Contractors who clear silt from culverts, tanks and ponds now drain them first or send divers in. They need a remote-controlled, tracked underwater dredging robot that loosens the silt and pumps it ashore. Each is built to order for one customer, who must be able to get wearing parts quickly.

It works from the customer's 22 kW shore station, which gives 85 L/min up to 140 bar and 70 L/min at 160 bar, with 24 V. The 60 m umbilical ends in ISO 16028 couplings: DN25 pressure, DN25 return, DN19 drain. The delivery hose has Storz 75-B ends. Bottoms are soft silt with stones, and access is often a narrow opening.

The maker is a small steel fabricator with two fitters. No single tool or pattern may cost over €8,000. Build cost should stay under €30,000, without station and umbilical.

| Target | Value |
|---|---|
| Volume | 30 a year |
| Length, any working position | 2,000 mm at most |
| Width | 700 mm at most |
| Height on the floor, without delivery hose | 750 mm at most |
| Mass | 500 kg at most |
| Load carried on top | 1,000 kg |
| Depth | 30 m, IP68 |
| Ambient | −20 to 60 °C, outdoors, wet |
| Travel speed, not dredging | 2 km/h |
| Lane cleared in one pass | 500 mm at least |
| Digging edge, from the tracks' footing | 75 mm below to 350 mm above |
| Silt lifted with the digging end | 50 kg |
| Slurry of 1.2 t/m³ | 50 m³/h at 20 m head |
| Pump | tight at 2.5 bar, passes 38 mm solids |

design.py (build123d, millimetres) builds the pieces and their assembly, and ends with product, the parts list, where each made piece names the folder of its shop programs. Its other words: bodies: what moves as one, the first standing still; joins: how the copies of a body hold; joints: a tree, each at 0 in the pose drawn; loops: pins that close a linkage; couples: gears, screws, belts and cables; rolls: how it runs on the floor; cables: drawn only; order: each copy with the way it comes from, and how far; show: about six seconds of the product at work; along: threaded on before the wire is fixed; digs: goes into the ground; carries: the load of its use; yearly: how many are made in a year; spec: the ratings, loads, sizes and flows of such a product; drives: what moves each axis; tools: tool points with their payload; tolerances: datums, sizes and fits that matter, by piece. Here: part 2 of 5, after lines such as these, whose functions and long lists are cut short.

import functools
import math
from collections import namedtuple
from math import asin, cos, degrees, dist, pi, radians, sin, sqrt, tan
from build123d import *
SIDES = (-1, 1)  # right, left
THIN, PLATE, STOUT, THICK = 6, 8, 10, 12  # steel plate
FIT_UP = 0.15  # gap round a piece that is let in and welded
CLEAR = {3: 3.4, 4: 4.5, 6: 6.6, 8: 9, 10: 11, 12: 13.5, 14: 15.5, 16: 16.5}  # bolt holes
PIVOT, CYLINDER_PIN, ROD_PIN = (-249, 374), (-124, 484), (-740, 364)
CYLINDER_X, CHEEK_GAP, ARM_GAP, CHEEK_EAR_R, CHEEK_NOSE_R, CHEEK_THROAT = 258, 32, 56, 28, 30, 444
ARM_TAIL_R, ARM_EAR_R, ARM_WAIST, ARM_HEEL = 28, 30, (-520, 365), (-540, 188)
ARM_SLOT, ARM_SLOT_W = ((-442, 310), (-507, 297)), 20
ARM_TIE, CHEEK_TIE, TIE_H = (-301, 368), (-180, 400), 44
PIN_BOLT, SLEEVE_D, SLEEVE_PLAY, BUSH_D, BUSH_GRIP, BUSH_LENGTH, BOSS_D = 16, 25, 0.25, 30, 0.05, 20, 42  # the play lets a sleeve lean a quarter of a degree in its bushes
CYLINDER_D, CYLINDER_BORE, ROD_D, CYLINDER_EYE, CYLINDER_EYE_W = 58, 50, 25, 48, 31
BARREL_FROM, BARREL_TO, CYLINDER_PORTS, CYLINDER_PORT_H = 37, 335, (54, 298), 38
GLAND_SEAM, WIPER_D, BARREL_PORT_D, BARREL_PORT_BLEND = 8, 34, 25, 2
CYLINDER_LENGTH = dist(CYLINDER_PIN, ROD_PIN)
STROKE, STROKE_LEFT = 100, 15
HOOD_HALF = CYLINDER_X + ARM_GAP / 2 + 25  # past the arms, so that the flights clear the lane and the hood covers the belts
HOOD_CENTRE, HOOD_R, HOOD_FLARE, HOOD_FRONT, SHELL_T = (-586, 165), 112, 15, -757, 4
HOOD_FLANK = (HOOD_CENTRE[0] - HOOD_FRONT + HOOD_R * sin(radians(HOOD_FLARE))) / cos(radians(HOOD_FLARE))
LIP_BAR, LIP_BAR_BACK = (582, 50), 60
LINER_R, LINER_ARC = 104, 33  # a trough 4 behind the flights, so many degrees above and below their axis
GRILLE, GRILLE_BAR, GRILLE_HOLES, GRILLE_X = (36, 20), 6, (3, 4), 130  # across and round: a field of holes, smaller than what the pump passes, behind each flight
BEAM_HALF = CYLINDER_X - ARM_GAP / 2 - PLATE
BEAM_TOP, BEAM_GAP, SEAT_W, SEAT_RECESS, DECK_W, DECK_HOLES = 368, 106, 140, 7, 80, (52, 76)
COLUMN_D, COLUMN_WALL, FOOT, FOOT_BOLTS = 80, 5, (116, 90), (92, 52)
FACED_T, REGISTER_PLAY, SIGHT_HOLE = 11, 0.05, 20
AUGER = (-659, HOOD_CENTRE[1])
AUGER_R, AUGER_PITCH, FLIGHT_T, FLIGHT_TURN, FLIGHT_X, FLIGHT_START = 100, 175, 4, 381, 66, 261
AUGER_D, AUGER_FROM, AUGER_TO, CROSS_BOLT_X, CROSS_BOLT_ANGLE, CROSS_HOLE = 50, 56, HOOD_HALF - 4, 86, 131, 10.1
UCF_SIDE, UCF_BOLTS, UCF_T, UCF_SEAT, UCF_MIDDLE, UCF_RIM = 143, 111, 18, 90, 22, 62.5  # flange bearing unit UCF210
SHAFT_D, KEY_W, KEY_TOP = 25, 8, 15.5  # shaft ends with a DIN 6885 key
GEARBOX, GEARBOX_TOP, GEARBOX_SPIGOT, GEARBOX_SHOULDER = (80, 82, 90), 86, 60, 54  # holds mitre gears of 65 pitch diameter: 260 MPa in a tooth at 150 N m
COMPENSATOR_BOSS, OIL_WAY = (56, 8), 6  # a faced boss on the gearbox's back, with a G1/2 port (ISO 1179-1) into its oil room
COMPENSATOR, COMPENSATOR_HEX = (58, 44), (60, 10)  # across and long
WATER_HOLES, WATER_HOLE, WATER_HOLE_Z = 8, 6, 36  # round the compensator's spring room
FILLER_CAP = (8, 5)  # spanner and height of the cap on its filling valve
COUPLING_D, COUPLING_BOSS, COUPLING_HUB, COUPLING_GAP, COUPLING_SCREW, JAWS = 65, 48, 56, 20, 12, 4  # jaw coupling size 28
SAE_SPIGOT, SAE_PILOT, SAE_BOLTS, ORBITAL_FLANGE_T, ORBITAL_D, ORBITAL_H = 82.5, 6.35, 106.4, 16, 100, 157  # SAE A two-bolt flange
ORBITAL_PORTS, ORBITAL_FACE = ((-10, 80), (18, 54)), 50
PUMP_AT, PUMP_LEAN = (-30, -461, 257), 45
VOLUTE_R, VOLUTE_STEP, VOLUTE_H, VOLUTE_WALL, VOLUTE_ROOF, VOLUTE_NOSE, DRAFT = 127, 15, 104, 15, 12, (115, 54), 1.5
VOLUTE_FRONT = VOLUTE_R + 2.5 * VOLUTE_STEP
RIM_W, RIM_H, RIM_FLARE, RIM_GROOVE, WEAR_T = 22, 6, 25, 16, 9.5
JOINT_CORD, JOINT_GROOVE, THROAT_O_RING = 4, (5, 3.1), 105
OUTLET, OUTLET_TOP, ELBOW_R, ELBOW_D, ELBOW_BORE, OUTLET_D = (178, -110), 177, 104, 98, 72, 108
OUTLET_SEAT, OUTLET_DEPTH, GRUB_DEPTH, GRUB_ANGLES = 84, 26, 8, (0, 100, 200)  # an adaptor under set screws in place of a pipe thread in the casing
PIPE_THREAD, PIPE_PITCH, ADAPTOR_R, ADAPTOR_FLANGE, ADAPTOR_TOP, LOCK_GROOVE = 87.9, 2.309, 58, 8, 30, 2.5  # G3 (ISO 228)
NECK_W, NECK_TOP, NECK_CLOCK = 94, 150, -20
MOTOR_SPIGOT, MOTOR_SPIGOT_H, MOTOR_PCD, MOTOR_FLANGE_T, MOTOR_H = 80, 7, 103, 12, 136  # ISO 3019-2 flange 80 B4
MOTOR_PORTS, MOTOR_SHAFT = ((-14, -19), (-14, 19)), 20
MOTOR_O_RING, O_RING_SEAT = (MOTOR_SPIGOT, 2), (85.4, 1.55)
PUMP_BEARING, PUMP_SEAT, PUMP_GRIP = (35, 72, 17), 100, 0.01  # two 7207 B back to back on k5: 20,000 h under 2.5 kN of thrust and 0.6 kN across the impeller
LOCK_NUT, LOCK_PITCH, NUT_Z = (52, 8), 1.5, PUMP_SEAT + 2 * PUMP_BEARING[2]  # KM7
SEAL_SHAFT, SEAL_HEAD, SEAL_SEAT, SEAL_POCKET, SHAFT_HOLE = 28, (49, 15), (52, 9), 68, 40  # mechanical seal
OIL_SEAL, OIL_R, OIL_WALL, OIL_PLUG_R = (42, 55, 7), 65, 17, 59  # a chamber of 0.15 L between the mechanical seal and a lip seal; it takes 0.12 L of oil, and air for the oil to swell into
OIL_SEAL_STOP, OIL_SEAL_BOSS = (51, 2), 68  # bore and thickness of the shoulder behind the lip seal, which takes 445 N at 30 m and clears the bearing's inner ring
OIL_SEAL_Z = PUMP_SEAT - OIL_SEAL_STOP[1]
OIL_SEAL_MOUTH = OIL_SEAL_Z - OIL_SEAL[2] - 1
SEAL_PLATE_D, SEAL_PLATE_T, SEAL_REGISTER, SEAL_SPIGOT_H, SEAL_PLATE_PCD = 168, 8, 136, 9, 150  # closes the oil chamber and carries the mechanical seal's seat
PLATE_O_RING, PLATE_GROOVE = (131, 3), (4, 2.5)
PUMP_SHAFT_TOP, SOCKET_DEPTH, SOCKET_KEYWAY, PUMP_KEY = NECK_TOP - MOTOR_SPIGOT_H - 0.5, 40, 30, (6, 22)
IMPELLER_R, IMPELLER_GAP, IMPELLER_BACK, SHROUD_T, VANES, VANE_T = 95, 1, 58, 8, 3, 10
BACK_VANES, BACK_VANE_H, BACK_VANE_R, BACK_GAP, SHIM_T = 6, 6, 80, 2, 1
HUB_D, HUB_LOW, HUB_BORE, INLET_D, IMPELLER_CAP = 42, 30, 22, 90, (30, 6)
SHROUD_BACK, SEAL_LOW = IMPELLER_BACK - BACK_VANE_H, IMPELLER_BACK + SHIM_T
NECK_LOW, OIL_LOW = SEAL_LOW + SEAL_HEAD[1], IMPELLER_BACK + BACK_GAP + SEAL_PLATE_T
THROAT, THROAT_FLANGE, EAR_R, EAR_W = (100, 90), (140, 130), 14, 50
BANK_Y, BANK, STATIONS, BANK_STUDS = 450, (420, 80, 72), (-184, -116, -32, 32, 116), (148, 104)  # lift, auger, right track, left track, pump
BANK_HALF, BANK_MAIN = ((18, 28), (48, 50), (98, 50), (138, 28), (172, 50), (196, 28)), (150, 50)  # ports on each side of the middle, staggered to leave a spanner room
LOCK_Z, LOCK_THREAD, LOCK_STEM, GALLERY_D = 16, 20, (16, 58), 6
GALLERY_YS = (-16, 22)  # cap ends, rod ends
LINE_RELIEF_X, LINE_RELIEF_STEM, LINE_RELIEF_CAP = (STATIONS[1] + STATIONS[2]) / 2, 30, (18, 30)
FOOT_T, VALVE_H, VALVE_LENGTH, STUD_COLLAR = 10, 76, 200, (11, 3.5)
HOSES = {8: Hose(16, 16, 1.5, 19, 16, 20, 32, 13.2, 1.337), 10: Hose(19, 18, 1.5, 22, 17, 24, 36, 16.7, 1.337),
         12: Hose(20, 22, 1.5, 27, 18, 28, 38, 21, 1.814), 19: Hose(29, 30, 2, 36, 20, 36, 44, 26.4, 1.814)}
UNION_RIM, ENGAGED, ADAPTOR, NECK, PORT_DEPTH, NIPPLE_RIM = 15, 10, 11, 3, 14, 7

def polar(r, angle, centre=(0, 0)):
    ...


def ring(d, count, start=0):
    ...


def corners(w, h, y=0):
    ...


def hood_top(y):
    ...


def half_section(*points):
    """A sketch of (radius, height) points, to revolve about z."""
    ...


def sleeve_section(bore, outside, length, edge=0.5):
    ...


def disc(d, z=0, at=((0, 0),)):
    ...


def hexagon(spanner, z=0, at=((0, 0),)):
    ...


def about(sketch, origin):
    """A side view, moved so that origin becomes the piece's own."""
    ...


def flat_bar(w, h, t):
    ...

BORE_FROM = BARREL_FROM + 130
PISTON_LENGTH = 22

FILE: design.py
def make_cylinder_barrel():
    """The pin lies along y at the origin; the rod points to +x, and the ports to +z."""
    with BuildPart() as barrel:
        with BuildSketch(Plane.YZ.offset(BARREL_FROM)):
            Circle(CYLINDER_D / 2)
        extrude(amount=BARREL_TO - BARREL_FROM)
        chamfer(barrel.edges().filter_by(GeomType.CIRCLE), 2)
        with BuildSketch(Plane.XZ):
            Circle(CYLINDER_EYE / 2)
            Rectangle(BARREL_FROM + 1, 38, align=(Align.MIN, Align.CENTER))
            Circle(SLEEVE_D / 2 + 0.02, mode=Mode.SUBTRACT)
        extrude(amount=CYLINDER_EYE_W / 2, both=True)
        for x in CYLINDER_PORTS:
            extrude(disc(BARREL_PORT_D, at=[(x, 0)]), amount=CYLINDER_PORT_H)
        fillet([e for e in barrel.edges().filter_by(GeomType.BSPLINE) if e.center().Z > CYLINDER_D / 3], BARREL_PORT_BLEND)  # the ports' welds
        for x, depth, outer, inner in ((BARREL_TO - GLAND_SEAM, 1, CYLINDER_D + 1, CYLINDER_D - 1.5), (BARREL_TO, 2, CYLINDER_BORE, WIPER_D)):  # the gland's seam, and its sunk face round the wiper
            with BuildSketch(Plane.YZ.offset(x)):
                Circle(outer / 2)
                Circle(inner / 2, mode=Mode.SUBTRACT)
            extrude(amount=-depth, mode=Mode.SUBTRACT)
        extrude(disc(HOSES[8].port, CYLINDER_PORT_H, [(x, 0) for x in CYLINDER_PORTS]), amount=-PORT_DEPTH + 2, mode=Mode.SUBTRACT)
        extrude(disc(6, CYLINDER_PORT_H - PORT_DEPTH + 2, [(CYLINDER_PORTS[1], 0)]), amount=-8, mode=Mode.SUBTRACT)  # the mouth of the hose-rupture valve
        with BuildSketch(Plane.YZ.offset(BORE_FROM)):
            Circle(CYLINDER_BORE / 2)
        extrude(amount=STROKE + PISTON_LENGTH, mode=Mode.SUBTRACT)
        with BuildSketch(Plane.YZ.offset(BARREL_TO)):
            Circle(ROD_D / 2 + 0.05)
        extrude(amount=BORE_FROM - BARREL_TO, mode=Mode.SUBTRACT)
    return barrel.part


def make_cylinder_rod():
    piston = BORE_FROM + STROKE - STROKE_LEFT
    with BuildPart() as rod:
        with BuildSketch(Plane.YZ.offset(piston)):
            Circle(CYLINDER_BORE / 2 - 0.05)
        extrude(amount=PISTON_LENGTH)
        with BuildSketch(Plane.YZ.offset(piston)):
            Circle(ROD_D / 2)
        extrude(amount=CYLINDER_LENGTH - piston - 18)
        with BuildSketch(Plane.XZ):
            with Locations((CYLINDER_LENGTH, 0)):
                Circle(CYLINDER_EYE / 2)
                Circle(SLEEVE_D / 2 + 0.02, mode=Mode.SUBTRACT)
        extrude(amount=CYLINDER_EYE_W / 2, both=True)
    return rod.part


# ---------------------------------------------------------------- Head

def hood_outline(inset=0):
    """The hood's section about its own centre: a round back and two flaring flanks."""
    r, angle = HOOD_R - inset, 90 - HOOD_FLARE
    tip = polar(HOOD_FLANK, 180 - HOOD_FLARE, polar(r, angle))
    with BuildSketch() as outline:
        with BuildLine():
            CenterArc((0, 0), r, -angle, 2 * angle)
            Polyline(polar(r, angle), tip, (tip[0], -tip[1]), polar(r, -angle))
        make_face()
    return outline.sketch


def make_arm_plate():
    with BuildSketch() as outline:
        with BuildLine():
            CenterArc(PIVOT, ARM_TAIL_R, -60, 165)
            ThreePointArc(polar(ARM_TAIL_R, 105, PIVOT), ARM_WAIST, polar(ARM_EAR_R, 75, ROD_PIN))
            CenterArc(ROD_PIN, ARM_EAR_R, 75, 127)
            Polyline(polar(ARM_EAR_R, 202, ROD_PIN), (HOOD_FRONT, hood_top(HOOD_FRONT)), ARM_HEEL, polar(ARM_TAIL_R, -60, PIVOT))
        make_face()
        with Locations(HOOD_CENTRE):
            add(hood_outline(), mode=Mode.SUBTRACT)
        SlotArc(Edge.make_line(*ARM_SLOT), ARM_SLOT_W, mode=Mode.SUBTRACT)
        with Locations(PIVOT, ROD_PIN):
            Circle(CLEAR[PIN_BOLT] / 2, mode=Mode.SUBTRACT)
    with BuildPart() as arm:
        extrude(about(outline.sketch, PIVOT), amount=PLATE, dir=(0, 0, 1))
    return arm.part


def make_arm_tie():
    return flat_bar(ARM_GAP, TIE_H, PLATE)


def make_end_plate():
    with BuildPart() as plate:
        with BuildSketch():
            add(hood_outline())
            with Locations(*[(AUGER[0] - HOOD_CENTRE[0] + u, v) for u, v in corners(UCF_BOLTS, UCF_BOLTS)]):
                Circle(CLEAR[14] / 2, mode=Mode.SUBTRACT)
        extrude(amount=PLATE)
    return plate.part


PUMP = Plane(PUMP_AT, (1, 0, 0), (0, sin(radians(PUMP_LEAN)), cos(radians(PUMP_LEAN))))
SHELL_AXIS = PUMP.to_local_coords(Vector(0, *HOOD_CENTRE))  # the hood's centre, as the pump sees it
SUCTION_ANGLES = [90 - PUMP_LEAN - degrees(asin((s * (THROAT[1] / 2 - 2) - SHELL_AXIS.Y) / HOOD_R)) for s in (1, -1)]
COLUMN_HOLE = (FOOT[1] + 7, FOOT[0] + 2, 6)  # the bridge's foot goes through it
COLUMN_ALONG = (HOOD_CENTRE[0] - AUGER[0] + (HOOD_R - SHELL_T / 2) * sin(radians(HOOD_FLARE))) / cos(radians(HOOD_FLARE))


def make_hood_shell():
    """Rolled about z, which runs across the machine."""
    angle = 90 - HOOD_FLARE
    root = polar(HOOD_R, angle)
    with BuildPart() as shell:
        with BuildSketch():
            with BuildLine():
                for r in (HOOD_R, HOOD_R - SHELL_T):
                    CenterArc((0, 0), r, -angle, 2 * angle)
                for s in SIDES:
                    ends = [polar(r, s * angle) for r in (HOOD_R, HOOD_R - SHELL_T)]
                    Polyline(ends[0], *[polar(HOOD_FLANK, s * (180 - HOOD_FLARE), p) for p in ends], ends[1])
            make_face()
        extrude(amount=HOOD_HALF, both=True)
        with BuildSketch(Plane.XY.offset(PUMP_AT[0])):  # the suction opening
            Polygon((0, 0), *[polar(1.5 * HOOD_R, a) for a in SUCTION_ANGLES], align=None)
        extrude(amount=THROAT[0] / 2 - 2, both=True, mode=Mode.SUBTRACT)
        with BuildSketch(Plane((*polar(COLUMN_ALONG, 180 - HOOD_FLARE, root), 0), (*polar(1, -HOOD_FLARE), 0), (*polar(1, angle), 0))):
            RectangleRounded(*COLUMN_HOLE)
        extrude(amount=-SHELL_T, mode=Mode.SUBTRACT)
    return shell.part


LINER_OUT, LINER_MEETS = LINER_R + SHELL_T, radians(90 - HOOD_FLARE - LINER_ARC)
LINER_LEG = (HOOD_R - SHELL_T - FIT_UP + (HOOD_CENTRE[0] - AUGER[0]) * sin(radians(HOOD_FLARE)) - LINER_OUT * cos(LINER_MEETS)) / sin(LINER_MEETS)
GRILLE_COLUMNS, GRILLE_ROWS = ([(k - (count - 1) / 2) * (size + GRILLE_BAR) for k in range(count)] for size, count in zip(GRILLE, GRILLE_HOLES))
GRILLE_XS = [s * GRILLE_X + step for s in SIDES for step in GRILLE_COLUMNS]
GRILLE_HALF = GRILLE_XS[-1] + GRILLE[0] / 2 + GRILLE_BAR


def liner_face(r):
    """The ends of the arc and of the straight legs, which run on to the hood's flanks."""
    return [[polar(r, s * LINER_ARC), polar(LINER_LEG, s * (LINER_ARC + 90), polar(r, s * LINER_ARC))] for s in SIDES]


def make_hood_liner():
    """Rolled about the auger's axis, z. A flight's edge passes every hole of the suction grille once a turn, and carries what lodges there to the blank middle;
    run backward, the auger throws it out."""
    with BuildPart() as liner:
        with BuildSketch():
            with BuildLine():
                for r in (LINER_R, LINER_OUT):
                    CenterArc((0, 0), r, -LINER_ARC, 2 * LINER_ARC)
                for inner, outer in zip(liner_face(LINER_R), liner_face(LINER_OUT)):
                    Polyline(*inner, *reversed(outer))
            make_face()
        extrude(amount=HOOD_HALF - FIT_UP, both=True)
        with BuildSketch(*[Plane.XY.offset(z) for z in GRILLE_XS]):
            for along in GRILLE_ROWS:
                Polygon((0, 0), *[polar(2 * LINER_R, degrees((along + s * GRILLE[1] / 2) / (LINER_R + SHELL_T / 2))) for s in SIDES], align=None)
        extrude(amount=GRILLE[0] / 2, both=True, mode=Mode.SUBTRACT)
    return liner.part


def make_liner_rib():
    """Closes the suction box between liner and shell on each side of the grille."""
    back, r = (HOOD_CENTRE[0] - AUGER[0], 0), HOOD_R - SHELL_T - FIT_UP
    with BuildPart() as rib:
        with BuildSketch():
            with BuildLine():
                CenterArc((0, 0), LINER_OUT, -LINER_ARC, 2 * LINER_ARC)
                CenterArc(back, r, HOOD_FLARE - 90, 180 - 2 * HOOD_FLARE)
                for s, leg in zip(SIDES, liner_face(LINER_OUT)):
                    Polyline(*leg, polar(r, s * (90 - HOOD_FLARE), back))
            make_face()
            with Locations(polar(r - 12, -60, back)):
                Circle(4, mode=Mode.SUBTRACT)  # floods and drains the room beside it
        extrude(amount=SHELL_T, dir=(0, 0, 1))
    return rib.part


def make_lip_bar():
    """Stiffens the lower lip from below, and takes the wear of the ground."""
    return flat_bar(*LIP_BAR, STOUT)


BEAM_YS = (AUGER[0] - BEAM_GAP / 2 - THIN, AUGER[0] + BEAM_GAP / 2)
BEAM_HS = [BEAM_TOP - hood_top(y) for y in BEAM_YS]


def make_front_beam():
    return flat_bar(2 * BEAM_HALF, BEAM_HS[0], THIN)


def make_rear_beam():
    return flat_bar(2 * BEAM_HALF, BEAM_HS[1], THIN)


def make_motor_seat():
    with BuildPart() as seat:
        with BuildSketch():
            Rectangle(SEAT_W, BEAM_GAP)
            Circle(COLUMN_D / 2 - COLUMN_WALL, mode=Mode.SUBTRACT)
        extrude(amount=FACED_T)
        extrude(disc(SAE_SPIGOT + REGISTER_PLAY, FACED_T), amount=-SEAT_RECESS, mode=Mode.SUBTRACT)
        chamfer(seat.edges().group_by(Axis.Z)[-1].filter_by(GeomType.CIRCLE), 0.5)
        extrude(disc(12, at=ring(SAE_BOLTS, 2)), amount=FACED_T, mode=Mode.SUBTRACT)  # M12
    return seat.part


LAMP_HOLES = corners(*DECK_HOLES) + ring(DECK_HOLES[1], 2, 90)


def make_lamp_deck():
    with BuildPart() as deck:
        with BuildSketch():
            Rectangle(DECK_W, BEAM_GAP)
        extrude(amount=THIN)
        extrude(disc(5, at=LAMP_HOLES), amount=THIN, mode=Mode.SUBTRACT)
    return deck.part


FOOT_Z = AUGER[1] + GEARBOX_TOP
COLUMN_H = BEAM_TOP - FOOT_Z - 2 * FACED_T
COUPLING_Z = GEARBOX_SHOULDER + COUPLING_HUB + COUPLING_GAP / 2  # its spider's middle, above the auger
SIGHT_Z = COUPLING_Z - GEARBOX_TOP - FACED_T


def make_column():
    """The plugged hole in front shows the coupling's jaws as they engage, and the spider's wear."""
    with BuildPart() as column:
        with BuildSketch():
            Circle(COLUMN_D / 2)
            Circle(COLUMN_D / 2 - COLUMN_WALL, mode=Mode.SUBTRACT)
        extrude(amount=COLUMN_H)
        with BuildSketch(Plane.XZ):
            with Locations((0, SIGHT_Z)):
                Circle(SIGHT_HOLE / 2)  # M20 x 1.5
        extrude(amount=COLUMN_D, mode=Mode.SUBTRACT)
    return column.part


def make_column_foot():
    """Its bore centres the gearbox's spigot; the auger's end bearings then find their places, and are tightened last."""
    with BuildPart() as foot:
        with BuildSketch():
            RectangleRounded(*FOOT, 8)
            Circle((GEARBOX_SPIGOT + REGISTER_PLAY) / 2, mode=Mode.SUBTRACT)
        extrude(amount=FACED_T)
        chamfer(foot.faces().sort_by(Axis.Z)[0].inner_wires().edges(), 0.5)
        extrude(disc(8, at=corners(*FOOT_BOLTS)), amount=FACED_T, mode=Mode.SUBTRACT)  # M8
    return foot.part


THROAT_TOP = -WEAR_T - STOUT


def on_shell(y):
    """The height of the shell's back under the pump."""
    return SHELL_AXIS.Z + sqrt(HOOD_R ** 2 - (y - SHELL_AXIS.Y) ** 2)


def make_throat_cheek():
    half = THROAT[1] / 2 + THIN
    with BuildPart() as cheek:
        with BuildSketch():
            with BuildLine():
                Polyline((-half, on_shell(-half)), (-half, THROAT_TOP), (half, THROAT_TOP), (half, on_shell(half)))
                ThreePointArc(*[(y, on_shell(y)) for y in (half, 0, -half)])
            make_face()
        extrude(amount=THIN, dir=(0, 0, 1))
    return cheek.part


THROAT_HS = [THROAT_TOP - on_shell(s * THROAT[1] / 2) for s in SIDES]


def make_front_throat_wall():
    return flat_bar(THROAT[0], THROAT_HS[0], THIN)


def make_rear_throat_wall():
    return flat_bar(THROAT[0], THROAT_HS[1], THIN)


def make_throat_flange():
    """Its arms reach out between the wear plate's bolts to the ears; its groove is milled once the throat is welded."""
    with BuildPart() as flange:
        with BuildSketch():
            RectangleRounded(*THROAT_FLANGE, 14)
            for ear in THROAT_SCREWS:
                SlotCenterPoint(Vector(ear) * 0.5, Vector(ear) * 0.93, EAR_W)
            Circle(INLET_D / 2, mode=Mode.SUBTRACT)
        extrude(amount=STOUT)
        with BuildSketch(Plane.XY.offset(STOUT)):
            Circle(THROAT_O_RING / 2 + JOINT_GROOVE[0])
            Circle(THROAT_O_RING / 2, mode=Mode.SUBTRACT)
        extrude(amount=-JOINT_GROOVE[1], mode=Mode.SUBTRACT)
        extrude(disc(10, at=THROAT_SCREWS), amount=STOUT, mode=Mode.SUBTRACT)  # M10
    return flange.part


# ---------------------------------------------------------------- Auger

def flight_face(r):
    """How far a face of the flight lies from its middle, along the axis: the strip is steeper near the tube."""
    return FLIGHT_T / 2 * sqrt(1 + (AUGER_PITCH / (2 * pi * r)) ** 2)


def helical(section, turn, left):
    with BuildPart() as screw:
        with BuildLine() as path:
            Helix(AUGER_PITCH, AUGER_PITCH * turn / 360, AUGER_R, lefthand=left)
        sweep(section, path=path.line, is_frenet=True)
    return screw.part


def flight_section():
    radii = (AUGER_D / 2 + FIT_UP, 35, 50, 70, AUGER_R)
    with BuildSketch(Plane.XZ) as section:
        with BuildLine():
            for s in SIDES:
                Spline(*[(r, s * flight_face(r)) for r in radii])
            for r in (radii[0], radii[-1]):
                Line((r, -flight_face(r)), (r, flight_face(r)))
        make_face()
    return section.sketch


def make_left_flight():
    """Right-handed, on the machine's left."""
    return helical(flight_section(), FLIGHT_TURN, False)


def make_right_flight():
    return helical(flight_section(), FLIGHT_TURN, True)


def make_auger_shaft():
    """z runs outward from the gearbox; the plain shank of a cross bolt drives it."""
    r, bore, length = AUGER_D / 2, SHAFT_D / 2 + 0.025, AUGER_TO - AUGER_FROM
    with BuildPart() as shaft:
        revolve(half_section((0, 64), (bore, 64), (bore, 1), (bore + 1, 0), (r - 1, 0), (r, 1), (r, length - 1), (r - 1, length), (0, length)), Axis.Z)
        with BuildSketch(Plane.YZ):
            with Locations((0, CROSS_BOLT_X - AUGER_FROM)):
                Circle(CROSS_HOLE / 2)
        extrude(amount=r, both=True, mode=Mode.SUBTRACT)
    return shaft.part


def keyed(d, w, top, z=0):
    """A bore with its keyway, or a shaft with its key."""
    with BuildSketch(Plane.XY.offset(z)) as section:
        Circle(d / 2)
        Rectangle(top, w, align=(Align.MIN, Align.CENTER))
    return section.sketch


def jaws(count, start, half, inner, outer, z):
    with BuildSketch(Plane.XY.offset(z)) as sectors:
        for k in range(count):
            Polygon((0, 0), *[polar(2 * outer, start + 360 * k / count + s * half) for s in SIDES], align=None)
        Circle(outer, mode=Mode.INTERSECT)
        Circle(inner, mode=Mode.SUBTRACT)
    return sectors.sketch


def make_coupling_hub():
    bore, boss, r = SHAFT_D / 2, COUPLING_BOSS / 2, COUPLING_D / 2
    with BuildPart() as hub:
        revolve(half_section((bore + 1, 0), (boss - 1, 0), (boss, 1), (boss, COUPLING_HUB - 10), (r, COUPLING_HUB - 10), (r, COUPLING_HUB), (bore, COUPLING_HUB), (bore, 1)), Axis.Z)
        extrude(jaws(JAWS, 90 / JAWS, 45 / JAWS, 19, r, COUPLING_HUB), amount=COUPLING_GAP - 2.5)
        extrude(keyed(SHAFT_D - 1, KEY_W + 0.04, KEY_TOP + 0.3), amount=COUPLING_HUB, mode=Mode.SUBTRACT)
        with BuildSketch(Plane.YZ):
            with Locations((0, COUPLING_SCREW)):
                Circle(3)  # M6
        extrude(amount=-COUPLING_D, mode=Mode.SUBTRACT)
    return hub.part


def make_coupling_spider():
    """Takes up 0.9 degrees and 0.25 between motor and gearbox; z = 0 is the face of a hub."""
    with BuildPart() as spider:
        extrude(jaws(2 * JAWS, 0, 45 / JAWS, 17, COUPLING_D / 2, 0), amount=COUPLING_GAP)
        extrude(disc(37), amount=COUPLING_GAP)
        extrude(disc(30), amount=COUPLING_GAP, mode=Mode.SUBTRACT)
    return spider.part


NECK_PLUG = (0, -GEARBOX_SPIGOT / 2 - 4, GEARBOX_SHOULDER + COUPLING_SCREW)
COMPENSATOR_PORT = Plane((0, GEARBOX[1] / 2 + COMPENSATOR_BOSS[1], 0), (1, 0, 0), (0, 1, 0))


def make_gearbox_case():
    """The origin is where its shafts cross. It is full of oil, with no air and no breather; the plug in front bleeds it.
    At each of the three shaft ends a pressure seal faces the oil, backed by a shoulder; outside it, over a packing of grease, a second lip faces the silt."""
    with BuildPart() as case:
        Box(*GEARBOX)
        chamfer(case.edges().filter_by(Axis.Y), 4)
        with BuildSketch(*[Plane.YZ.offset(s * (GEARBOX[0] / 2 - 4.5)) for s in SIDES]):  # the side covers' seams
            Rectangle(GEARBOX[1] + 1, GEARBOX[2] + 1)
            Rectangle(GEARBOX[1] - 2, GEARBOX[2] - 2, mode=Mode.SUBTRACT)
        extrude(amount=0.4, both=True, mode=Mode.SUBTRACT)
        for d, reach in ((64, GEARBOX[0] / 2 + 5), (46, 53)):  # bearing caps
            with BuildSketch(Plane.YZ):
                Circle(d / 2)
            extrude(amount=reach, both=True)
        with BuildSketch(Plane.YZ):
            with Locations(*corners(58, 66)):
                RegularPolygon(5, 6, major_radius=False)
        extrude(amount=GEARBOX[0] / 2 + 5, both=True)
        extrude(disc(GEARBOX_SPIGOT + 4), amount=GEARBOX_TOP - STOUT)
        with BuildSketch(Plane.XY.offset(GEARBOX_TOP - STOUT)):
            RectangleRounded(FOOT_BOLTS[0] + 20, FOOT_BOLTS[1] + 20, 8)
            with Locations(*corners(*FOOT_BOLTS)):
                Circle(CLEAR[8] / 2, mode=Mode.SUBTRACT)
        extrude(amount=STOUT)
        extrude(disc(GEARBOX_SPIGOT, GEARBOX_TOP), amount=4)
        revolve(half_section((0, 16.5), (18.05, 16.5), (18.05, 24.2), (15.05, 24.2), (15.05, GEARBOX_SHOULDER - 2), (26, GEARBOX_SHOULDER - 2), (26, 100), (0, 100)), Axis.Z, mode=Mode.SUBTRACT)
        with BuildSketch(Plane.XZ):
            with Locations((0, NECK_PLUG[2])):
                Circle(5)  # M10 x 1, the way to the coupling's set screw
        extrude(amount=GEARBOX_SPIGOT, mode=Mode.SUBTRACT)
        with BuildSketch(COMPENSATOR_PORT):
            Circle(COMPENSATOR_BOSS[0] / 2)
        extrude(amount=-COMPENSATOR_BOSS[1])
        for d, depth in ((HOSES[12].port, PORT_DEPTH), (OIL_WAY, GEARBOX[1] + COMPENSATOR_BOSS[1])):  # G1/2, and the way through the oil room to the plug in front
            with BuildSketch(COMPENSATOR_PORT):
                Circle(d / 2)
            extrude(amount=-depth, mode=Mode.SUBTRACT)
        for d, reach in ((SHAFT_D + 0.1, 60), (32.1, 30.2)):
            with BuildSketch(Plane.YZ):
                Circle(d / 2)
            extrude(amount=reach, both=True, mode=Mode.SUBTRACT)
    return case.part


def make_gearbox_cover():
    with BuildPart() as cover:
        with BuildSketch(Plane.XZ.offset(GEARBOX[1] / 2)):
            RectangleRounded(GEARBOX[0] - 10, GEARBOX[2] - 8, 4)
        extrude(amount=3)
        with BuildSketch(Plane.XZ.offset(GEARBOX[1] / 2 + 3)):  # oil plug
            Circle(8)
            RegularPolygon(3, 6, major_radius=False, mode=Mode.SUBTRACT)
        extrude(amount=4)
    return cover.part


def make_gearbox_input():
    with BuildPart() as shaft:
        revolve(half_section((0, 16.7), (18, 16.7), (18, 24), (15, 24), (15, GEARBOX_SHOULDER), (0, GEARBOX_SHOULDER)), Axis.Z)
        extrude(keyed(SHAFT_D - 0.03, KEY_W, KEY_TOP, GEARBOX_SHOULDER), amount=GEARBOX_TOP + 4 - GEARBOX_SHOULDER)
    return shaft.part


def make_gearbox_output():
    with BuildPart() as shaft:
        for d, reach in ((SHAFT_D, AUGER_FROM + 58), (32, 30)):
            extrude(disc(d), amount=reach, both=True)
        with BuildSketch(Plane.YZ):
            with Locations((0, -CROSS_BOLT_X), (0, CROSS_BOLT_X)):
                Circle(CROSS_HOLE / 2)
        extrude(amount=SHAFT_D, both=True, mode=Mode.SUBTRACT)
    return shaft.part


def make_oil_compensator():
    """The water and a spring press on a rolling diaphragm, which keeps the gearbox's oil just over the pressure outside at any depth, and lets it swell and shrink.
    It is charged to half its stroke. z = 0 lies on the boss."""
    d, length = COMPENSATOR
    with BuildPart() as compensator:
        extrude(disc(d), amount=length)
        chamfer(compensator.edges().group_by(Axis.Z)[-1], 2)
        extrude(hexagon(COMPENSATOR_HEX[0]), amount=COMPENSATOR_HEX[1])
        with BuildSketch(Plane((0, COMPENSATOR_HEX[0] / 2, COMPENSATOR_HEX[1] / 2), (1, 0, 0), (0, 1, 0))):  # the capped filling valve, which may end at any angle
            RegularPolygon(FILLER_CAP[0] / 2, 6, major_radius=False)
        extrude(amount=FILLER_CAP[1])
        extrude(disc(HOSES[12].port), amount=-ENGAGED)
        extrude(disc(OIL_WAY, -ENGAGED), amount=ENGAGED + COMPENSATOR_HEX[1], mode=Mode.SUBTRACT)
        with BuildSketch(*[Plane((*p, WATER_HOLE_Z), z_dir=(*p, 0)) for p in ring(d, WATER_HOLES)]):  # they flood, drain and flush the spring room
            Circle(WATER_HOLE / 2)
        extrude(amount=-WATER_HOLE, mode=Mode.SUBTRACT)
    return compensator.part


def make_orbital_case():
    """z = 0 is the face of the flange."""
    r = ORBITAL_D / 2
    with BuildPart() as case:
        with BuildSketch():
            with BuildLine():
                for s in (0, 180):
                    ear = polar(SAE_BOLTS / 2, s)
                    CenterArc(ear, 13, s - 48, 96)
                    CenterArc((0, 0), 48.6, s + 48, 84)
                    Line(polar(13, s + 48, ear), polar(48.6, s + 48))
                    Line(polar(13, s - 48, ear), polar(48.6, s - 48))
            make_face()
        extrude(amount=ORBITAL_FLANGE_T)
        fillet(case.edges().group_by(Axis.Z)[-1], 3)
        revolve(half_section((0, -SAE_PILOT), (SAE_SPIGOT / 2, -SAE_PILOT), (SAE_SPIGOT / 2, 0), (42, 0), (42, 64), (r - 1, 80), (r - 1, 104), (r - 2, 105), (r, 106), (r, 137), (r - 1, 138), (r, 139),
                             (r, ORBITAL_H - 2), (r - 2, ORBITAL_H), (0, ORBITAL_H)), Axis.Z)  # housing, roller ring and end cover
        with BuildSketch(Plane.XZ):
            SlotArc(Edge.make_line(*ORBITAL_PORTS), 36)
        extrude(amount=ORBITAL_FACE + 2)
        extrude(disc(18, ORBITAL_H, ring(76, 7, 20)), amount=1.5)
        extrude(hexagon(14, ORBITAL_H, ring(76, 7, 20)), amount=8)
        extrude(disc(19, ORBITAL_H), amount=6)  # drain plug
        extrude(hexagon(6, ORBITAL_H + 6), amount=-4, mode=Mode.SUBTRACT)
        extrude(disc(CLEAR[12], at=ring(SAE_BOLTS, 2)), amount=ORBITAL_FLANGE_T, mode=Mode.SUBTRACT)
        with BuildSketch(Plane.XZ.offset(ORBITAL_FACE + 2)):
            with Locations(*ORBITAL_PORTS):
                Circle(HOSES[12].port / 2)  # G1/2
        extrude(amount=-PORT_DEPTH, mode=Mode.SUBTRACT)
        revolve(half_section((0, -SAE_PILOT), (15.05, -SAE_PILOT), (15.05, 9.8), (21.05, 9.8), (21.05, 80.2), (0, 80.2)), Axis.Z, mode=Mode.SUBTRACT)
    return case.part


def make_orbital_shaft():
    with BuildPart() as shaft:
        revolve(half_section((0, -16), (15, -16), (15, 10), (21, 10), (21, 80), (0, 80)), Axis.Z)
        extrude(keyed(SHAFT_D - 0.03, KEY_W, KEY_TOP, -16), amount=-39)
    return shaft.part


def make_flange_housing():
    with BuildPart() as housing:
        with BuildSketch():
            RectangleRounded(UCF_SIDE, UCF_SIDE, (UCF_SIDE - UCF_BOLTS) / 2)
        extrude(amount=UCF_T)
        fillet(housing.edges().group_by(Axis.Z)[-1], 1.5)
        revolve(half_section((0, UCF_T), (55.5, UCF_T), (51.5, 40), (0, 40)), Axis.Z)
        with BuildSketch(Plane((0, 0, 30), (1, 0, 0), (0, 1, 0))):  # grease nipple
            Circle(3.5)
        extrude(amount=62)
        with Locations((0, 0, UCF_MIDDLE)):
            Sphere(UCF_SEAT / 2 + 0.05, mode=Mode.SUBTRACT)
        extrude(disc(120), amount=6.3, mode=Mode.SUBTRACT)
        extrude(disc(16, at=corners(UCF_BOLTS, UCF_BOLTS)), amount=UCF_T, mode=Mode.SUBTRACT)
    return housing.part


def make_flange_outer_ring():
    with BuildPart() as outer:
        with Locations((0, 0, UCF_MIDDLE)):
            Sphere(UCF_SEAT / 2)
            Cylinder(UCF_SEAT, 24, mode=Mode.INTERSECT)
            Cylinder(UCF_RIM / 2 + 0.05, 24, mode=Mode.SUBTRACT)
    return outer.part


UCF_GRUBS = [Plane((*polar(AUGER_D / 2, a), 46), z_dir=(*polar(1, a), 0)) for a in (-60, 60)]


def make_flange_inner_ring():
    with BuildPart() as inner:
        with Locations((0, 0, 3)):
            add(revolve(sleeve_section(AUGER_D, UCF_RIM, 51.6, 0.6), Axis.Z, mode=Mode.PRIVATE))
        with BuildSketch(*UCF_GRUBS):
            Circle(5)
        extrude(amount=8, both=True, mode=Mode.SUBTRACT)
    return inner.part


# ---------------------------------------------------------------- Slurry pump

VOLUTE_ARCS = [((-VOLUTE_STEP / 2, VOLUTE_STEP / 2), VOLUTE_R, 0), ((-VOLUTE_STEP / 2, -VOLUTE_STEP / 2), VOLUTE_R + VOLUTE_STEP, 90), ((VOLUTE_STEP / 2, -VOLUTE_STEP / 2), VOLUTE_R + 2 * VOLUTE_STEP, 180)]
NOSE_AT = (VOLUTE_NOSE[0], VOLUTE_NOSE[1] - VOLUTE_FRONT)
CASING_SCREWS = [*[polar(r - VOLUTE_WALL / 2, a + k, c) for c, r, a in VOLUTE_ARCS for k in (0, 45)], (VOLUTE_STEP / 2, VOLUTE_WALL / 2 - VOLUTE_FRONT),
                 *[polar(VOLUTE_NOSE[1] - VOLUTE_WALL / 2, a, NOSE_AT) for a in (-90, 10)]]
VENTS = ring(188, 4, 25)  # plugged air vents in the roof, which also take the fixture's screws

MOTOR_SCREWS = ring(MOTOR_PCD, 4, 45 + NECK_CLOCK)
OIL_PLUGS = ring(2 * OIL_PLUG_R, 2, 90 + NECK_CLOCK)  # drain behind, fill in front
SEAL_PLATE_SCREWS = ring(SEAL_PLATE_PCD, 6, 30)
THROAT_SCREWS = [*[polar(r + EAR_R, a + k, c) for (c, r, a), k in zip(VOLUTE_ARCS, (67, 67, 22))], (VOLUTE_R - VOLUTE_STEP / 2 + EAR_R, -36)]  # outside the casing


def volute(inset=0, z=0):
    """Three growing arcs from the tongue, then a straight run to the nose under the outlet."""
    x, nose, crook = VOLUTE_R - VOLUTE_STEP / 2, VOLUTE_NOSE[1], 12
    angle = degrees(asin(sqrt(1 - ((x + crook - NOSE_AT[0]) / (nose + crook)) ** 2)))
    centre = polar(nose + crook, angle, NOSE_AT)
    with BuildSketch(Plane.XY.offset(z)) as outline:
        with BuildLine():
            for c, r, a in VOLUTE_ARCS:
                CenterArc(c, r - inset, a, 90)
            Line((VOLUTE_STEP / 2, inset - VOLUTE_FRONT), (NOSE_AT[0], inset - VOLUTE_FRONT))
            CenterArc(NOSE_AT, nose - inset, -90, 90 + angle)
            CenterArc(centre, crook + inset, 180, angle)
            Line((x - inset, centre[1]), (x - inset, VOLUTE_STEP / 2))
        make_face()
    return outline.sketch


ELBOW_TOP = VOLUTE_H / 2 + ELBOW_R


def elbow(d):
    with BuildPart() as bend:
        revolve(disc(d, ELBOW_TOP, [OUTLET]), Axis((OUTLET[0] - ELBOW_R, 0, ELBOW_TOP), (0, 1, 0)), 90)
    return bend.part


@functools.cache
def casing_skin(stock=0):
    """The casting's outside, with so much stock on the faces that are machined."""
    grow = stock * tan(radians(DRAFT))
    with BuildPart() as skin:
        extrude(volute(-grow, -stock), amount=VOLUTE_H + stock, taper=DRAFT, dir=(0, 0, 1))
        fillet(skin.edges().group_by(Axis.Z)[-1], 5)
        with BuildSketch(Plane.XY.offset(VOLUTE_H)):
            RectangleRounded(NECK_W + 2, NECK_W + 2, 14, rotation=NECK_CLOCK)
        extrude(amount=NECK_TOP - VOLUTE_H + stock, taper=DRAFT)
        fillet([e for e in skin.edges().filter_by_position(Axis.Z, VOLUTE_H, VOLUTE_H) if e.center().length < sqrt(VOLUTE_H ** 2 + 70 ** 2)], 4)
        add(elbow(ELBOW_D))
        fillet(skin.edges(Select.NEW), 4)
        with Locations(OUTLET):
            add(revolve(half_section((0, OUTLET_TOP - 38), (ELBOW_D / 2 - 6, OUTLET_TOP - 38), (OUTLET_D / 2, OUTLET_TOP - 24), (OUTLET_D / 2, OUTLET_TOP + stock), (0, OUTLET_TOP + stock)), Axis.Z, mode=Mode.PRIVATE))
    return skin.part


@functools.cache
def casing_room(stock=0):
    """The waterway, from the wear plate to the outlet. The rim is widened inward for its O-ring; the oil chamber's wall and the lip seal's boss hang from the roof."""
    roof, knee, r = VOLUTE_H - VOLUTE_ROOF, RIM_H + (RIM_W - VOLUTE_WALL) / tan(radians(RIM_FLARE)), OIL_R + OIL_WALL
    with BuildPart() as room:
        extrude(volute(VOLUTE_WALL, knee), amount=roof - knee, taper=DRAFT, dir=(0, 0, 1))
        fillet(room.edges().group_by(Axis.Z)[-1], 6)
        extrude(room.faces().sort_by(Axis.Z)[0], amount=knee - RIM_H, taper=RIM_FLARE)
        extrude(room.faces().sort_by(Axis.Z)[0], amount=RIM_H + stock, taper=DRAFT)
        revolve(half_section((OIL_R - 3, roof), (OIL_R - 0.5, roof - 2.5), (OIL_R + 0.03 * stock, OIL_LOW - stock), (r - 0.05 * stock, OIL_LOW - stock), (r + 1, roof - 5), (r + 6, roof)), Axis.Z, mode=Mode.SUBTRACT)
        boss = OIL_SEAL_BOSS / 2
        revolve(half_section((0, roof), (0, OIL_SEAL_MOUTH - stock), (boss - stock, OIL_SEAL_MOUTH - stock), (boss + roof - OIL_SEAL_MOUTH, roof)), Axis.Z, mode=Mode.SUBTRACT)
        add(elbow(ELBOW_BORE))
        extrude(disc(ELBOW_BORE, ELBOW_TOP, [OUTLET]), amount=OUTLET_TOP - ELBOW_TOP + stock)
    return room.part


def grub_plane(angle):
    return Plane((*polar(OUTLET_D / 2, angle, OUTLET), OUTLET_TOP - GRUB_DEPTH), z_dir=(*polar(1, angle), 0))


# Diameter, top and bottom: the seal plate's register and the lip seal's seat; the motor's O-ring and register, the bearings and the lip seal's shoulder
PLATE_BORE = (SEAL_REGISTER, OIL_LOW + SEAL_SPIGOT_H + 1, OIL_LOW)
OIL_SEAL_BORE = (OIL_SEAL[1], OIL_SEAL_Z, OIL_SEAL_MOUTH)
NECK_BORES = [(O_RING_SEAT[0], NECK_TOP, NECK_TOP - O_RING_SEAT[1]), (MOTOR_SPIGOT + 0.04, NECK_TOP, PUMP_SHAFT_TOP), (PUMP_BEARING[1], PUMP_SHAFT_TOP, PUMP_SEAT),
              (OIL_SEAL_STOP[0], PUMP_SEAT, OIL_SEAL_Z - 1)]
LEAD_IN, LEAD_INS = 1, [(SEAL_REGISTER, (0, 0), OIL_LOW, 1), (OIL_SEAL[1], (0, 0), OIL_SEAL_MOUTH, 1), (PUMP_BEARING[1], (0, 0), PUMP_SHAFT_TOP, -1), (OUTLET_SEAT, OUTLET, OUTLET_TOP, -1)]


def make_pump_casing():
    with BuildPart() as casing:
        add(casing_skin())
        add(casing_room(), mode=Mode.SUBTRACT)
        with BuildSketch():  # the O-ring's groove
            add(volute(RIM_GROOVE - JOINT_GROOVE[0] / 2))
            add(volute(RIM_GROOVE + JOINT_GROOVE[0] / 2), mode=Mode.SUBTRACT)
        extrude(amount=JOINT_GROOVE[1], dir=(0, 0, 1), mode=Mode.SUBTRACT)
        for d, top, bottom in [*NECK_BORES, PLATE_BORE, OIL_SEAL_BORE]:
            extrude(disc(d, top), amount=bottom - top, mode=Mode.SUBTRACT)
        extrude(disc(OUTLET_SEAT, OUTLET_TOP, [OUTLET]), amount=-OUTLET_DEPTH, mode=Mode.SUBTRACT)
        for d, at, z, way in LEAD_INS:
            extrude(disc(d + 2 * LEAD_IN, z, [at]), amount=LEAD_IN, dir=(0, 0, way), taper=45, mode=Mode.SUBTRACT)
        extrude(disc(8, NECK_TOP, MOTOR_SCREWS), amount=-20, mode=Mode.SUBTRACT)  # M8
        extrude(disc(8, at=CASING_SCREWS), amount=21, mode=Mode.SUBTRACT)  # M8
        extrude(disc(6, OIL_LOW, SEAL_PLATE_SCREWS), amount=17, mode=Mode.SUBTRACT)  # M6
        extrude(disc(8, VOLUTE_H, VENTS), amount=-VOLUTE_ROOF - 1, mode=Mode.SUBTRACT)  # M8
        extrude(disc(10, VOLUTE_H, OIL_PLUGS), amount=-VOLUTE_ROOF - 1, mode=Mode.SUBTRACT)  # M10 x 1
        with BuildSketch(*[grub_plane(a) for a in GRUB_ANGLES]):
            Circle(4)  # M8
        extrude(amount=-14, mode=Mode.SUBTRACT)
    return casing.part


def make_casing_o_ring():
    """As it lies in its groove."""
    path = volute(RIM_GROOVE).face().outer_wire()
    with BuildPart() as o_ring:
        with BuildSketch(Plane(path @ 0, z_dir=path % 0)):
            Circle(JOINT_CORD / 2)
        sweep(path=path)
    return o_ring.part


def seal_plate_profiles():
    """From the wet face into the mechanical seal's pocket and seat; and from the top out over the spigot to the flange."""
    low, pocket, seat, spigot = OIL_LOW - SEAL_PLATE_T, SEAL_POCKET / 2, SEAL_SEAT[0] / 2, SEAL_REGISTER / 2 - 0.05
    shoulder, deck = NECK_LOW + SEAL_SEAT[1], OIL_LOW + SEAL_SPIGOT_H
    top = shoulder + 3
    return ([(pocket + 1, low), (pocket, NECK_LOW - 2), (pocket - 2, NECK_LOW), (seat + LEAD_IN, NECK_LOW), (seat, NECK_LOW + LEAD_IN), (seat, shoulder), (SHAFT_HOLE / 2, shoulder), (SHAFT_HOLE / 2, top)],
            [(pocket + 1, top), (pocket + 1 + top - deck, deck), (spigot - 0.5, deck), (spigot, deck - 0.5), (spigot, OIL_LOW), (SEAL_PLATE_D / 2, OIL_LOW), (SEAL_PLATE_D / 2, low + 1), (SEAL_PLATE_D / 2 - 1, low)])


PLATE_GROOVE_Z = OIL_LOW + 4  # its middle
COUNTERSINK = 13.6  # for ISO 10642 M6


def make_seal_plate():
    """The oil behind it wets the mechanical seal's faces from inside, and takes up what they weep; the back vanes run close under it."""
    inside, outside = seal_plate_profiles()
    w, depth = PLATE_GROOVE
    with BuildPart() as plate:
        revolve(half_section(*inside, *outside), Axis.Z)
        with BuildSketch(Plane.XZ):
            with Locations((SEAL_REGISTER / 2, PLATE_GROOVE_Z)):
                Rectangle(2 * depth, w)
        revolve(axis=Axis.Z, mode=Mode.SUBTRACT)
        with Locations(*[Pos(*p, OIL_LOW - SEAL_PLATE_T) * Rot(180, 0, 0) for p in SEAL_PLATE_SCREWS]):
            CounterSinkHole(CLEAR[6] / 2, COUNTERSINK / 2, SEAL_PLATE_T, 90)
    return plate.part


def make_wear_plate():
    """Ground flat on both faces; between two bolts, 2.5 bar lifts it by 0.02 of the O-ring's 0.9 of squeeze."""
    with BuildPart() as plate:
        with BuildSketch():
            add(volute())
            for ear in THROAT_SCREWS:
                SlotCenterPoint(Vector(ear) * 0.8, ear, 2 * EAR_R)
            Circle(INLET_D / 2, mode=Mode.SUBTRACT)
        extrude(amount=WEAR_T, dir=(0, 0, 1))
        extrude(disc(CLEAR[8], at=CASING_SCREWS), amount=WEAR_T, mode=Mode.SUBTRACT)
        extrude(disc(CLEAR[10], at=THROAT_SCREWS), amount=WEAR_T, mode=Mode.SUBTRACT)
    return plate.part


@functools.cache
def impeller_casting(stock=0):
    """A shroud with three vanes that sweep back; 38 mm solids pass between them. The back vanes fling grit off the seal and ease the thrust."""
    under, top = SHROUD_BACK - SHROUD_T, IMPELLER_BACK + stock
    with BuildPart() as casting:
        revolve(half_section((0, HUB_LOW - stock), (HUB_D / 2 - stock * 0.05, HUB_LOW - stock), (HUB_D / 2 + 0.05 * (under - 5 - HUB_LOW), under - 5), (HUB_D / 2 + 6, under), (IMPELLER_R + stock, under),
                             (IMPELLER_R + 1.15 * stock, SHROUD_BACK), (HUB_D / 2 + 3, SHROUD_BACK), (HUB_D / 2 + 3 - 0.05 * (top - SHROUD_BACK), top), (0, top)), Axis.Z)
        with BuildSketch(Plane.XY.offset(SHROUD_BACK)):
            with PolarLocations((BACK_VANE_R + HUB_D / 2) / 2, BACK_VANES):
                Rectangle(BACK_VANE_R - HUB_D / 2, SHROUD_T)
        extrude(amount=top - SHROUD_BACK, taper=DRAFT)
        for k in range(VANES):
            with BuildSketch(Plane.XY.offset(under)):
                SlotArc(Edge.make_three_point_arc(*[polar(r, 360 * k / VANES + a) for r, a in ((43, 0), (64, -50), (IMPELLER_R - 9, -95))]), VANE_T + 2)
            extrude(amount=under - IMPELLER_GAP + stock, dir=(0, 0, -1), taper=DRAFT)
        fillet([e for z in (under, SHROUD_BACK) for e in casting.edges().filter_by_position(Axis.Z, z, z) if not e.is_closed], 2)
    return casting.part


def make_impeller():
    """Balanced to G6.3 by grinding the shroud."""
    with BuildPart() as impeller:
        add(impeller_casting())
        extrude(keyed(HUB_BORE + 0.02, PUMP_KEY[0] + 0.02, HUB_BORE / 2 + 2.8, HUB_LOW), amount=IMPELLER_BACK - HUB_LOW, mode=Mode.SUBTRACT)
    return impeller.part


def make_impeller_cap():
    with BuildPart() as cap:
        revolve(sleeve_section(10.5, *IMPELLER_CAP), Axis.Z)
    return cap.part


def make_impeller_shim():
    """Chosen to give the vanes their gap; as they wear, more go in, and the seal keeps its length."""
    return make_ring(HUB_BORE + 0.4, HUB_D + 2, SHIM_T)


PUMP_COLLAR, NUT_RELIEF = PUMP_SEAT - 12, (NUT_Z - 3, NUT_Z - 0.5)
PUMP_KEY_AT = (HUB_BORE / 2 - 3.5, (HUB_LOW + SEAL_LOW) / 2)
PUMP_ROUNDS = [(HUB_BORE, HUB_LOW + 1, SEAL_LOW), (SEAL_SHAFT, SEAL_LOW, PUMP_COLLAR), (OIL_SEAL[0], PUMP_COLLAR, PUMP_SEAT), (PUMP_BEARING[0] + PUMP_GRIP, PUMP_SEAT, NUT_RELIEF[0])]


def pump_shaft_profile(stock=0):
    """From the impeller's seat past both seals to the collar; and from there over the bearings' seat to the lock nut's thread."""
    *steps, (seat, low, high) = PUMP_ROUNDS
    r, edge = PUMP_BEARING[0] / 2, 1 + stock
    return ([p for d, a, b in steps for p in ((d / 2 - 1, a), (d / 2 + stock, a + edge), (d / 2 + stock, b))],
            [(seat / 2 + stock, low), (seat / 2 + stock, high), (r, NUT_RELIEF[1]), (r, PUMP_SHAFT_TOP - 1), (r - 1, PUMP_SHAFT_TOP)])


def make_pump_shaft():
    lower, upper = pump_shaft_profile()
    r = PUMP_BEARING[0] / 2
    with BuildPart() as shaft:
        revolve(half_section((0, HUB_LOW + 1), *lower, *upper[:2], *[(r - 1.2, z) for z in NUT_RELIEF], *upper[2:], (0, PUMP_SHAFT_TOP)), Axis.Z)
        extrude(disc(MOTOR_SHAFT + 0.05, PUMP_SHAFT_TOP), amount=-SOCKET_DEPTH, mode=Mode.SUBTRACT)
        extrude(keyed(MOTOR_SHAFT - 1, PUMP_KEY[0] + 0.04, MOTOR_SHAFT / 2 + 2.8, PUMP_SHAFT_TOP), amount=-SOCKET_KEYWAY, mode=Mode.SUBTRACT)
        extrude(disc(10, HUB_LOW + 1), amount=28, mode=Mode.SUBTRACT)  # M10
        with BuildSketch(Plane.YZ.offset(PUMP_KEY_AT[0])):
            with Locations((0, PUMP_KEY_AT[1])):
                SlotOverall(PUMP_KEY[1], PUMP_KEY[0], rotation=90)
        extrude(amount=PUMP_KEY[0], mode=Mode.SUBTRACT)
    return shaft.part


def make_bearing_spacer():
    """Lies round the lock nut on the upper outer ring, so that the motor's spigot shuts the bearings in."""
    with BuildPart() as spacer:
        revolve(sleeve_section(64, PUMP_BEARING[1] - 0.2, NECK_TOP - MOTOR_SPIGOT_H - NUT_Z - 0.2), Axis.Z)
    return spacer.part


def make_lock_nut():
    bore, r, h = PUMP_BEARING[0] / 2, LOCK_NUT[0] / 2, LOCK_NUT[1]
    with BuildPart() as nut:
        revolve(half_section((bore, 0), (r - 4, 0), (r, 2.3), (r, h), (bore, h)), Axis.Z)
        with BuildSketch():
            with PolarLocations(r, 4):
                Rectangle(4, 5)  # for the hook spanner
        extrude(amount=h, mode=Mode.SUBTRACT)
    return nut.part


def make_seal_head():
    """Turns with the shaft: bellows, spring and one face; drawn at its working length."""
    bore, r, h = SEAL_SHAFT / 2, SEAL_HEAD[0] / 2, SEAL_HEAD[1]
    with BuildPart() as head:
        revolve(half_section((bore, 0), (r - 4, 0), (r - 4, 3), (r, 3), (r, h - 3), (bore + 6, h - 3), (bore + 6, h), (bore + 3, h), (bore + 3, 5), (bore, 5)), Axis.Z)
    return head.part


def make_seal_seat():
    """The standing face, in its rubber cup."""
    with BuildPart() as seat:
        revolve(sleeve_section(SEAL_SHAFT + 3, *SEAL_SEAT), Axis.Z)
    return seat.part


DRAIN_PORT_Z = 100


def make_gear_motor_case():
    """z = 0 is the face of the flange; both main ports are in the rear cover."""
    with BuildPart() as case:
        with BuildSketch():
            RectangleRounded(NECK_W - 2, NECK_W - 2, 10)
        extrude(amount=MOTOR_FLANGE_T)
        extrude(disc(MOTOR_SPIGOT), amount=-MOTOR_SPIGOT_H)
        for low, high, less in ((MOTOR_FLANGE_T, 40, 0), (40, 41, 2), (41, 112, 0), (112, 113, 2), (113, MOTOR_H, 0)):  # front cover, gear housing, rear cover
            with BuildSketch(Plane.XY.offset(low)):
                RectangleRounded(92 - less, 84 - less, 24)
                with Locations(*ring(MOTOR_PCD, 4, 45)):
                    Circle(7.5 + less / 2, mode=Mode.SUBTRACT)  # flutes for the screws
            extrude(amount=high - low)
        extrude(disc(1.6, MOTOR_FLANGE_T, [(x, -42) for x in (-21, 13, 21)]), amount=MOTOR_H, mode=Mode.SUBTRACT)  # grooves along the front
        with BuildSketch(Plane.XZ.offset(42)):  # rating plate
            with Locations((-4, 56)):
                Rectangle(32, 18)
        extrude(amount=0.8)
        extrude(disc(CLEAR[8], at=ring(MOTOR_PCD, 4, 45)), amount=MOTOR_FLANGE_T, mode=Mode.SUBTRACT)
        extrude(disc(HOSES[12].port, MOTOR_H, MOTOR_PORTS), amount=-PORT_DEPTH, mode=Mode.SUBTRACT)
        with BuildSketch(Plane.XZ.offset(-42)):
            with Locations((0, DRAIN_PORT_Z)):
                Circle(HOSES[8].port / 2)
        extrude(amount=PORT_DEPTH, mode=Mode.SUBTRACT)
        revolve(half_section((0, -8), (24, -8), (24, -4), (10.05, -4), (10.05, 40.8), (24.05, 40.8), (24.05, 80.2), (0, 80.2)), Axis.Z, mode=Mode.SUBTRACT)
    return case.part


def make_gear_motor_shaft():
    with BuildPart() as shaft:
        revolve(half_section((0, -43), (MOTOR_SHAFT / 2, -43), (MOTOR_SHAFT / 2, 41), (24, 41), (24, 80), (0, 80)), Axis.Z)
        extrude(keyed(MOTOR_SHAFT - 1, PUMP_KEY[0], MOTOR_SHAFT / 2 + 2.5, -10), amount=-25)
    return shaft.part


O_RING, O_RING_DEPTH = (79, 3), 19


def make_outlet_adaptor():
    """z = 0 lies on the casing. The O-ring lies nearer to the slurry than the set screws' holes."""
    r, bore, groove, pipe, flange = OUTLET_SEAT / 2 - 0.05, ELBOW_BORE / 2, O_RING[0] / 2, PIPE_THREAD / 2, ADAPTOR_FLANGE
    with BuildPart() as adaptor:
        revolve(half_section((bore, 1 - OUTLET_DEPTH), (r - 1, 1 - OUTLET_DEPTH), (r, 2 - OUTLET_DEPTH), (r, -O_RING_DEPTH - 2), (groove, -O_RING_DEPTH - 2), (groove, 2 - O_RING_DEPTH), (r, 2 - O_RING_DEPTH),
                             (r, -GRUB_DEPTH - 4.2), (r - LOCK_GROOVE, -GRUB_DEPTH - 4.2), (r - LOCK_GROOVE, 4.2 - GRUB_DEPTH), (r, 4.2 - GRUB_DEPTH), (r, 0), (ADAPTOR_R, 0), (ADAPTOR_R, flange - 2),
                             (ADAPTOR_R - 2, flange), (pipe - 2, flange), (pipe - 2, flange + 5), (pipe, flange + 5), (pipe, ADAPTOR_TOP - 2), (pipe - 2, ADAPTOR_TOP), (bore, ADAPTOR_TOP)), Axis.Z)
    return adaptor.part


def make_outlet_coupling():
    """Mates with Storz 75-B, 89 between the lugs; it is screwed onto the adaptor, down to its own flat seal."""
    bore, pipe, foot = ELBOW_BORE / 2, PIPE_THREAD / 2, ADAPTOR_FLANGE + 1
    with BuildPart() as coupling:
        revolve(half_section((bore, ADAPTOR_TOP), (pipe, ADAPTOR_TOP), (pipe, foot), (51, foot), (49, 16), (49, 46), (52, 54),
                             (57, 57), (57, 62), (55.5, 63), (57, 64), (57, 70), (55, 72), (51, 72), (51, 62), (44.5, 62), (44.5, 70), (bore + 2, 70), (bore, 68)), Axis.Z)
        for a in (20, 200):  # lugs
            with BuildSketch(Plane.XZ.rotated((0, 0, a))):
                Polygon((44.5, 61), (49, 61), (49, 76), (52, 76), (52, 80), (44.5, 80), align=None)
            revolve(axis=Axis.Z, revolution_arc=25)
    return coupling.part


# ---------------------------------------------------------------- Valves and electrics

BANK_PORTS = sorted((s * x, z) for s in SIDES for x, z in BANK_HALF)
VALVE_HOLES = [(s * w / 2, end * 40.5 / 2) for end, w in zip(SIDES, (31, 32.5)) for s in SIDES]  # ISO 4401-03
VALVE_SCREWS = [(x + u, v) for x in STATIONS[:4] for u, v in VALVE_HOLES]
BANK_SIZES = (8, 8, 10, 10, 10, 10, 10, 10, 12, 12, 8, 8)
BANK_MAINS = [(-s * BANK_MAIN[0], BANK_MAIN[1]) for s in SIDES]  # pressure and return, each across from its union, so that its hose has length to bend
LINE_RELIEFS = [(LINE_RELIEF_X, y) for y in GALLERY_YS]


def stud_holes(at):
    """Through a foot, with room below for the studs' weld collars."""
    with BuildPart() as holes:
        extrude(disc(9.5, at=at), amount=FOOT_T)
        extrude(disc(STUD_COLLAR[0] + 2, at=at), amount=STUD_COLLAR[1] + 0.5)
    return holes.part


def drilling(start, end):
    way = Vector(end) - Vector(start)
    with BuildPart() as hole:
        with BuildSketch(Plane(start, z_dir=way)):
            Circle(GALLERY_D / 2)
        extrude(amount=way.length)
    return hole.part


def lift_drillings():
    """The lift valve's A and B come down to the middle of the load-holding cartridge; from each of its ends a gallery joins the same port of both cylinders."""
    holes = [drilling((STATIONS[0], y, BANK[2]), (STATIONS[0], y, LOCK_Z)) for y in (-4, 10)]
    for (x, z), y in zip((BANK_HALF[-1], BANK_HALF[-2]), GALLERY_YS):
        holes.append(drilling((-BANK_HALF[-1][0] - 4, y, LOCK_Z), (x + 4, y, LOCK_Z)))
        for s in SIDES:
            holes += [drilling((s * x, y + 1, LOCK_Z), (s * x, y + 1, z + 4)), drilling((s * x - 1, y + 1, z), (s * x - 1, -BANK[1] / 2, z))]
    return holes


def relief_drillings():
    """Each gallery rises to the nose of its line relief; from their sides the oil goes to the return port."""
    (x, z), middle = BANK_MAINS[1], sum(GALLERY_YS) / 2
    return [*[drilling((u, v + 1, LOCK_Z), (u, v + 1, z)) for u, v in LINE_RELIEFS], drilling(*[(*at, z) for at in LINE_RELIEFS]),
            drilling((LINE_RELIEF_X, middle, z - 1), (x - 4, middle, z - 1)), drilling((x, middle, z), (x, BANK[1] / 2, z))]
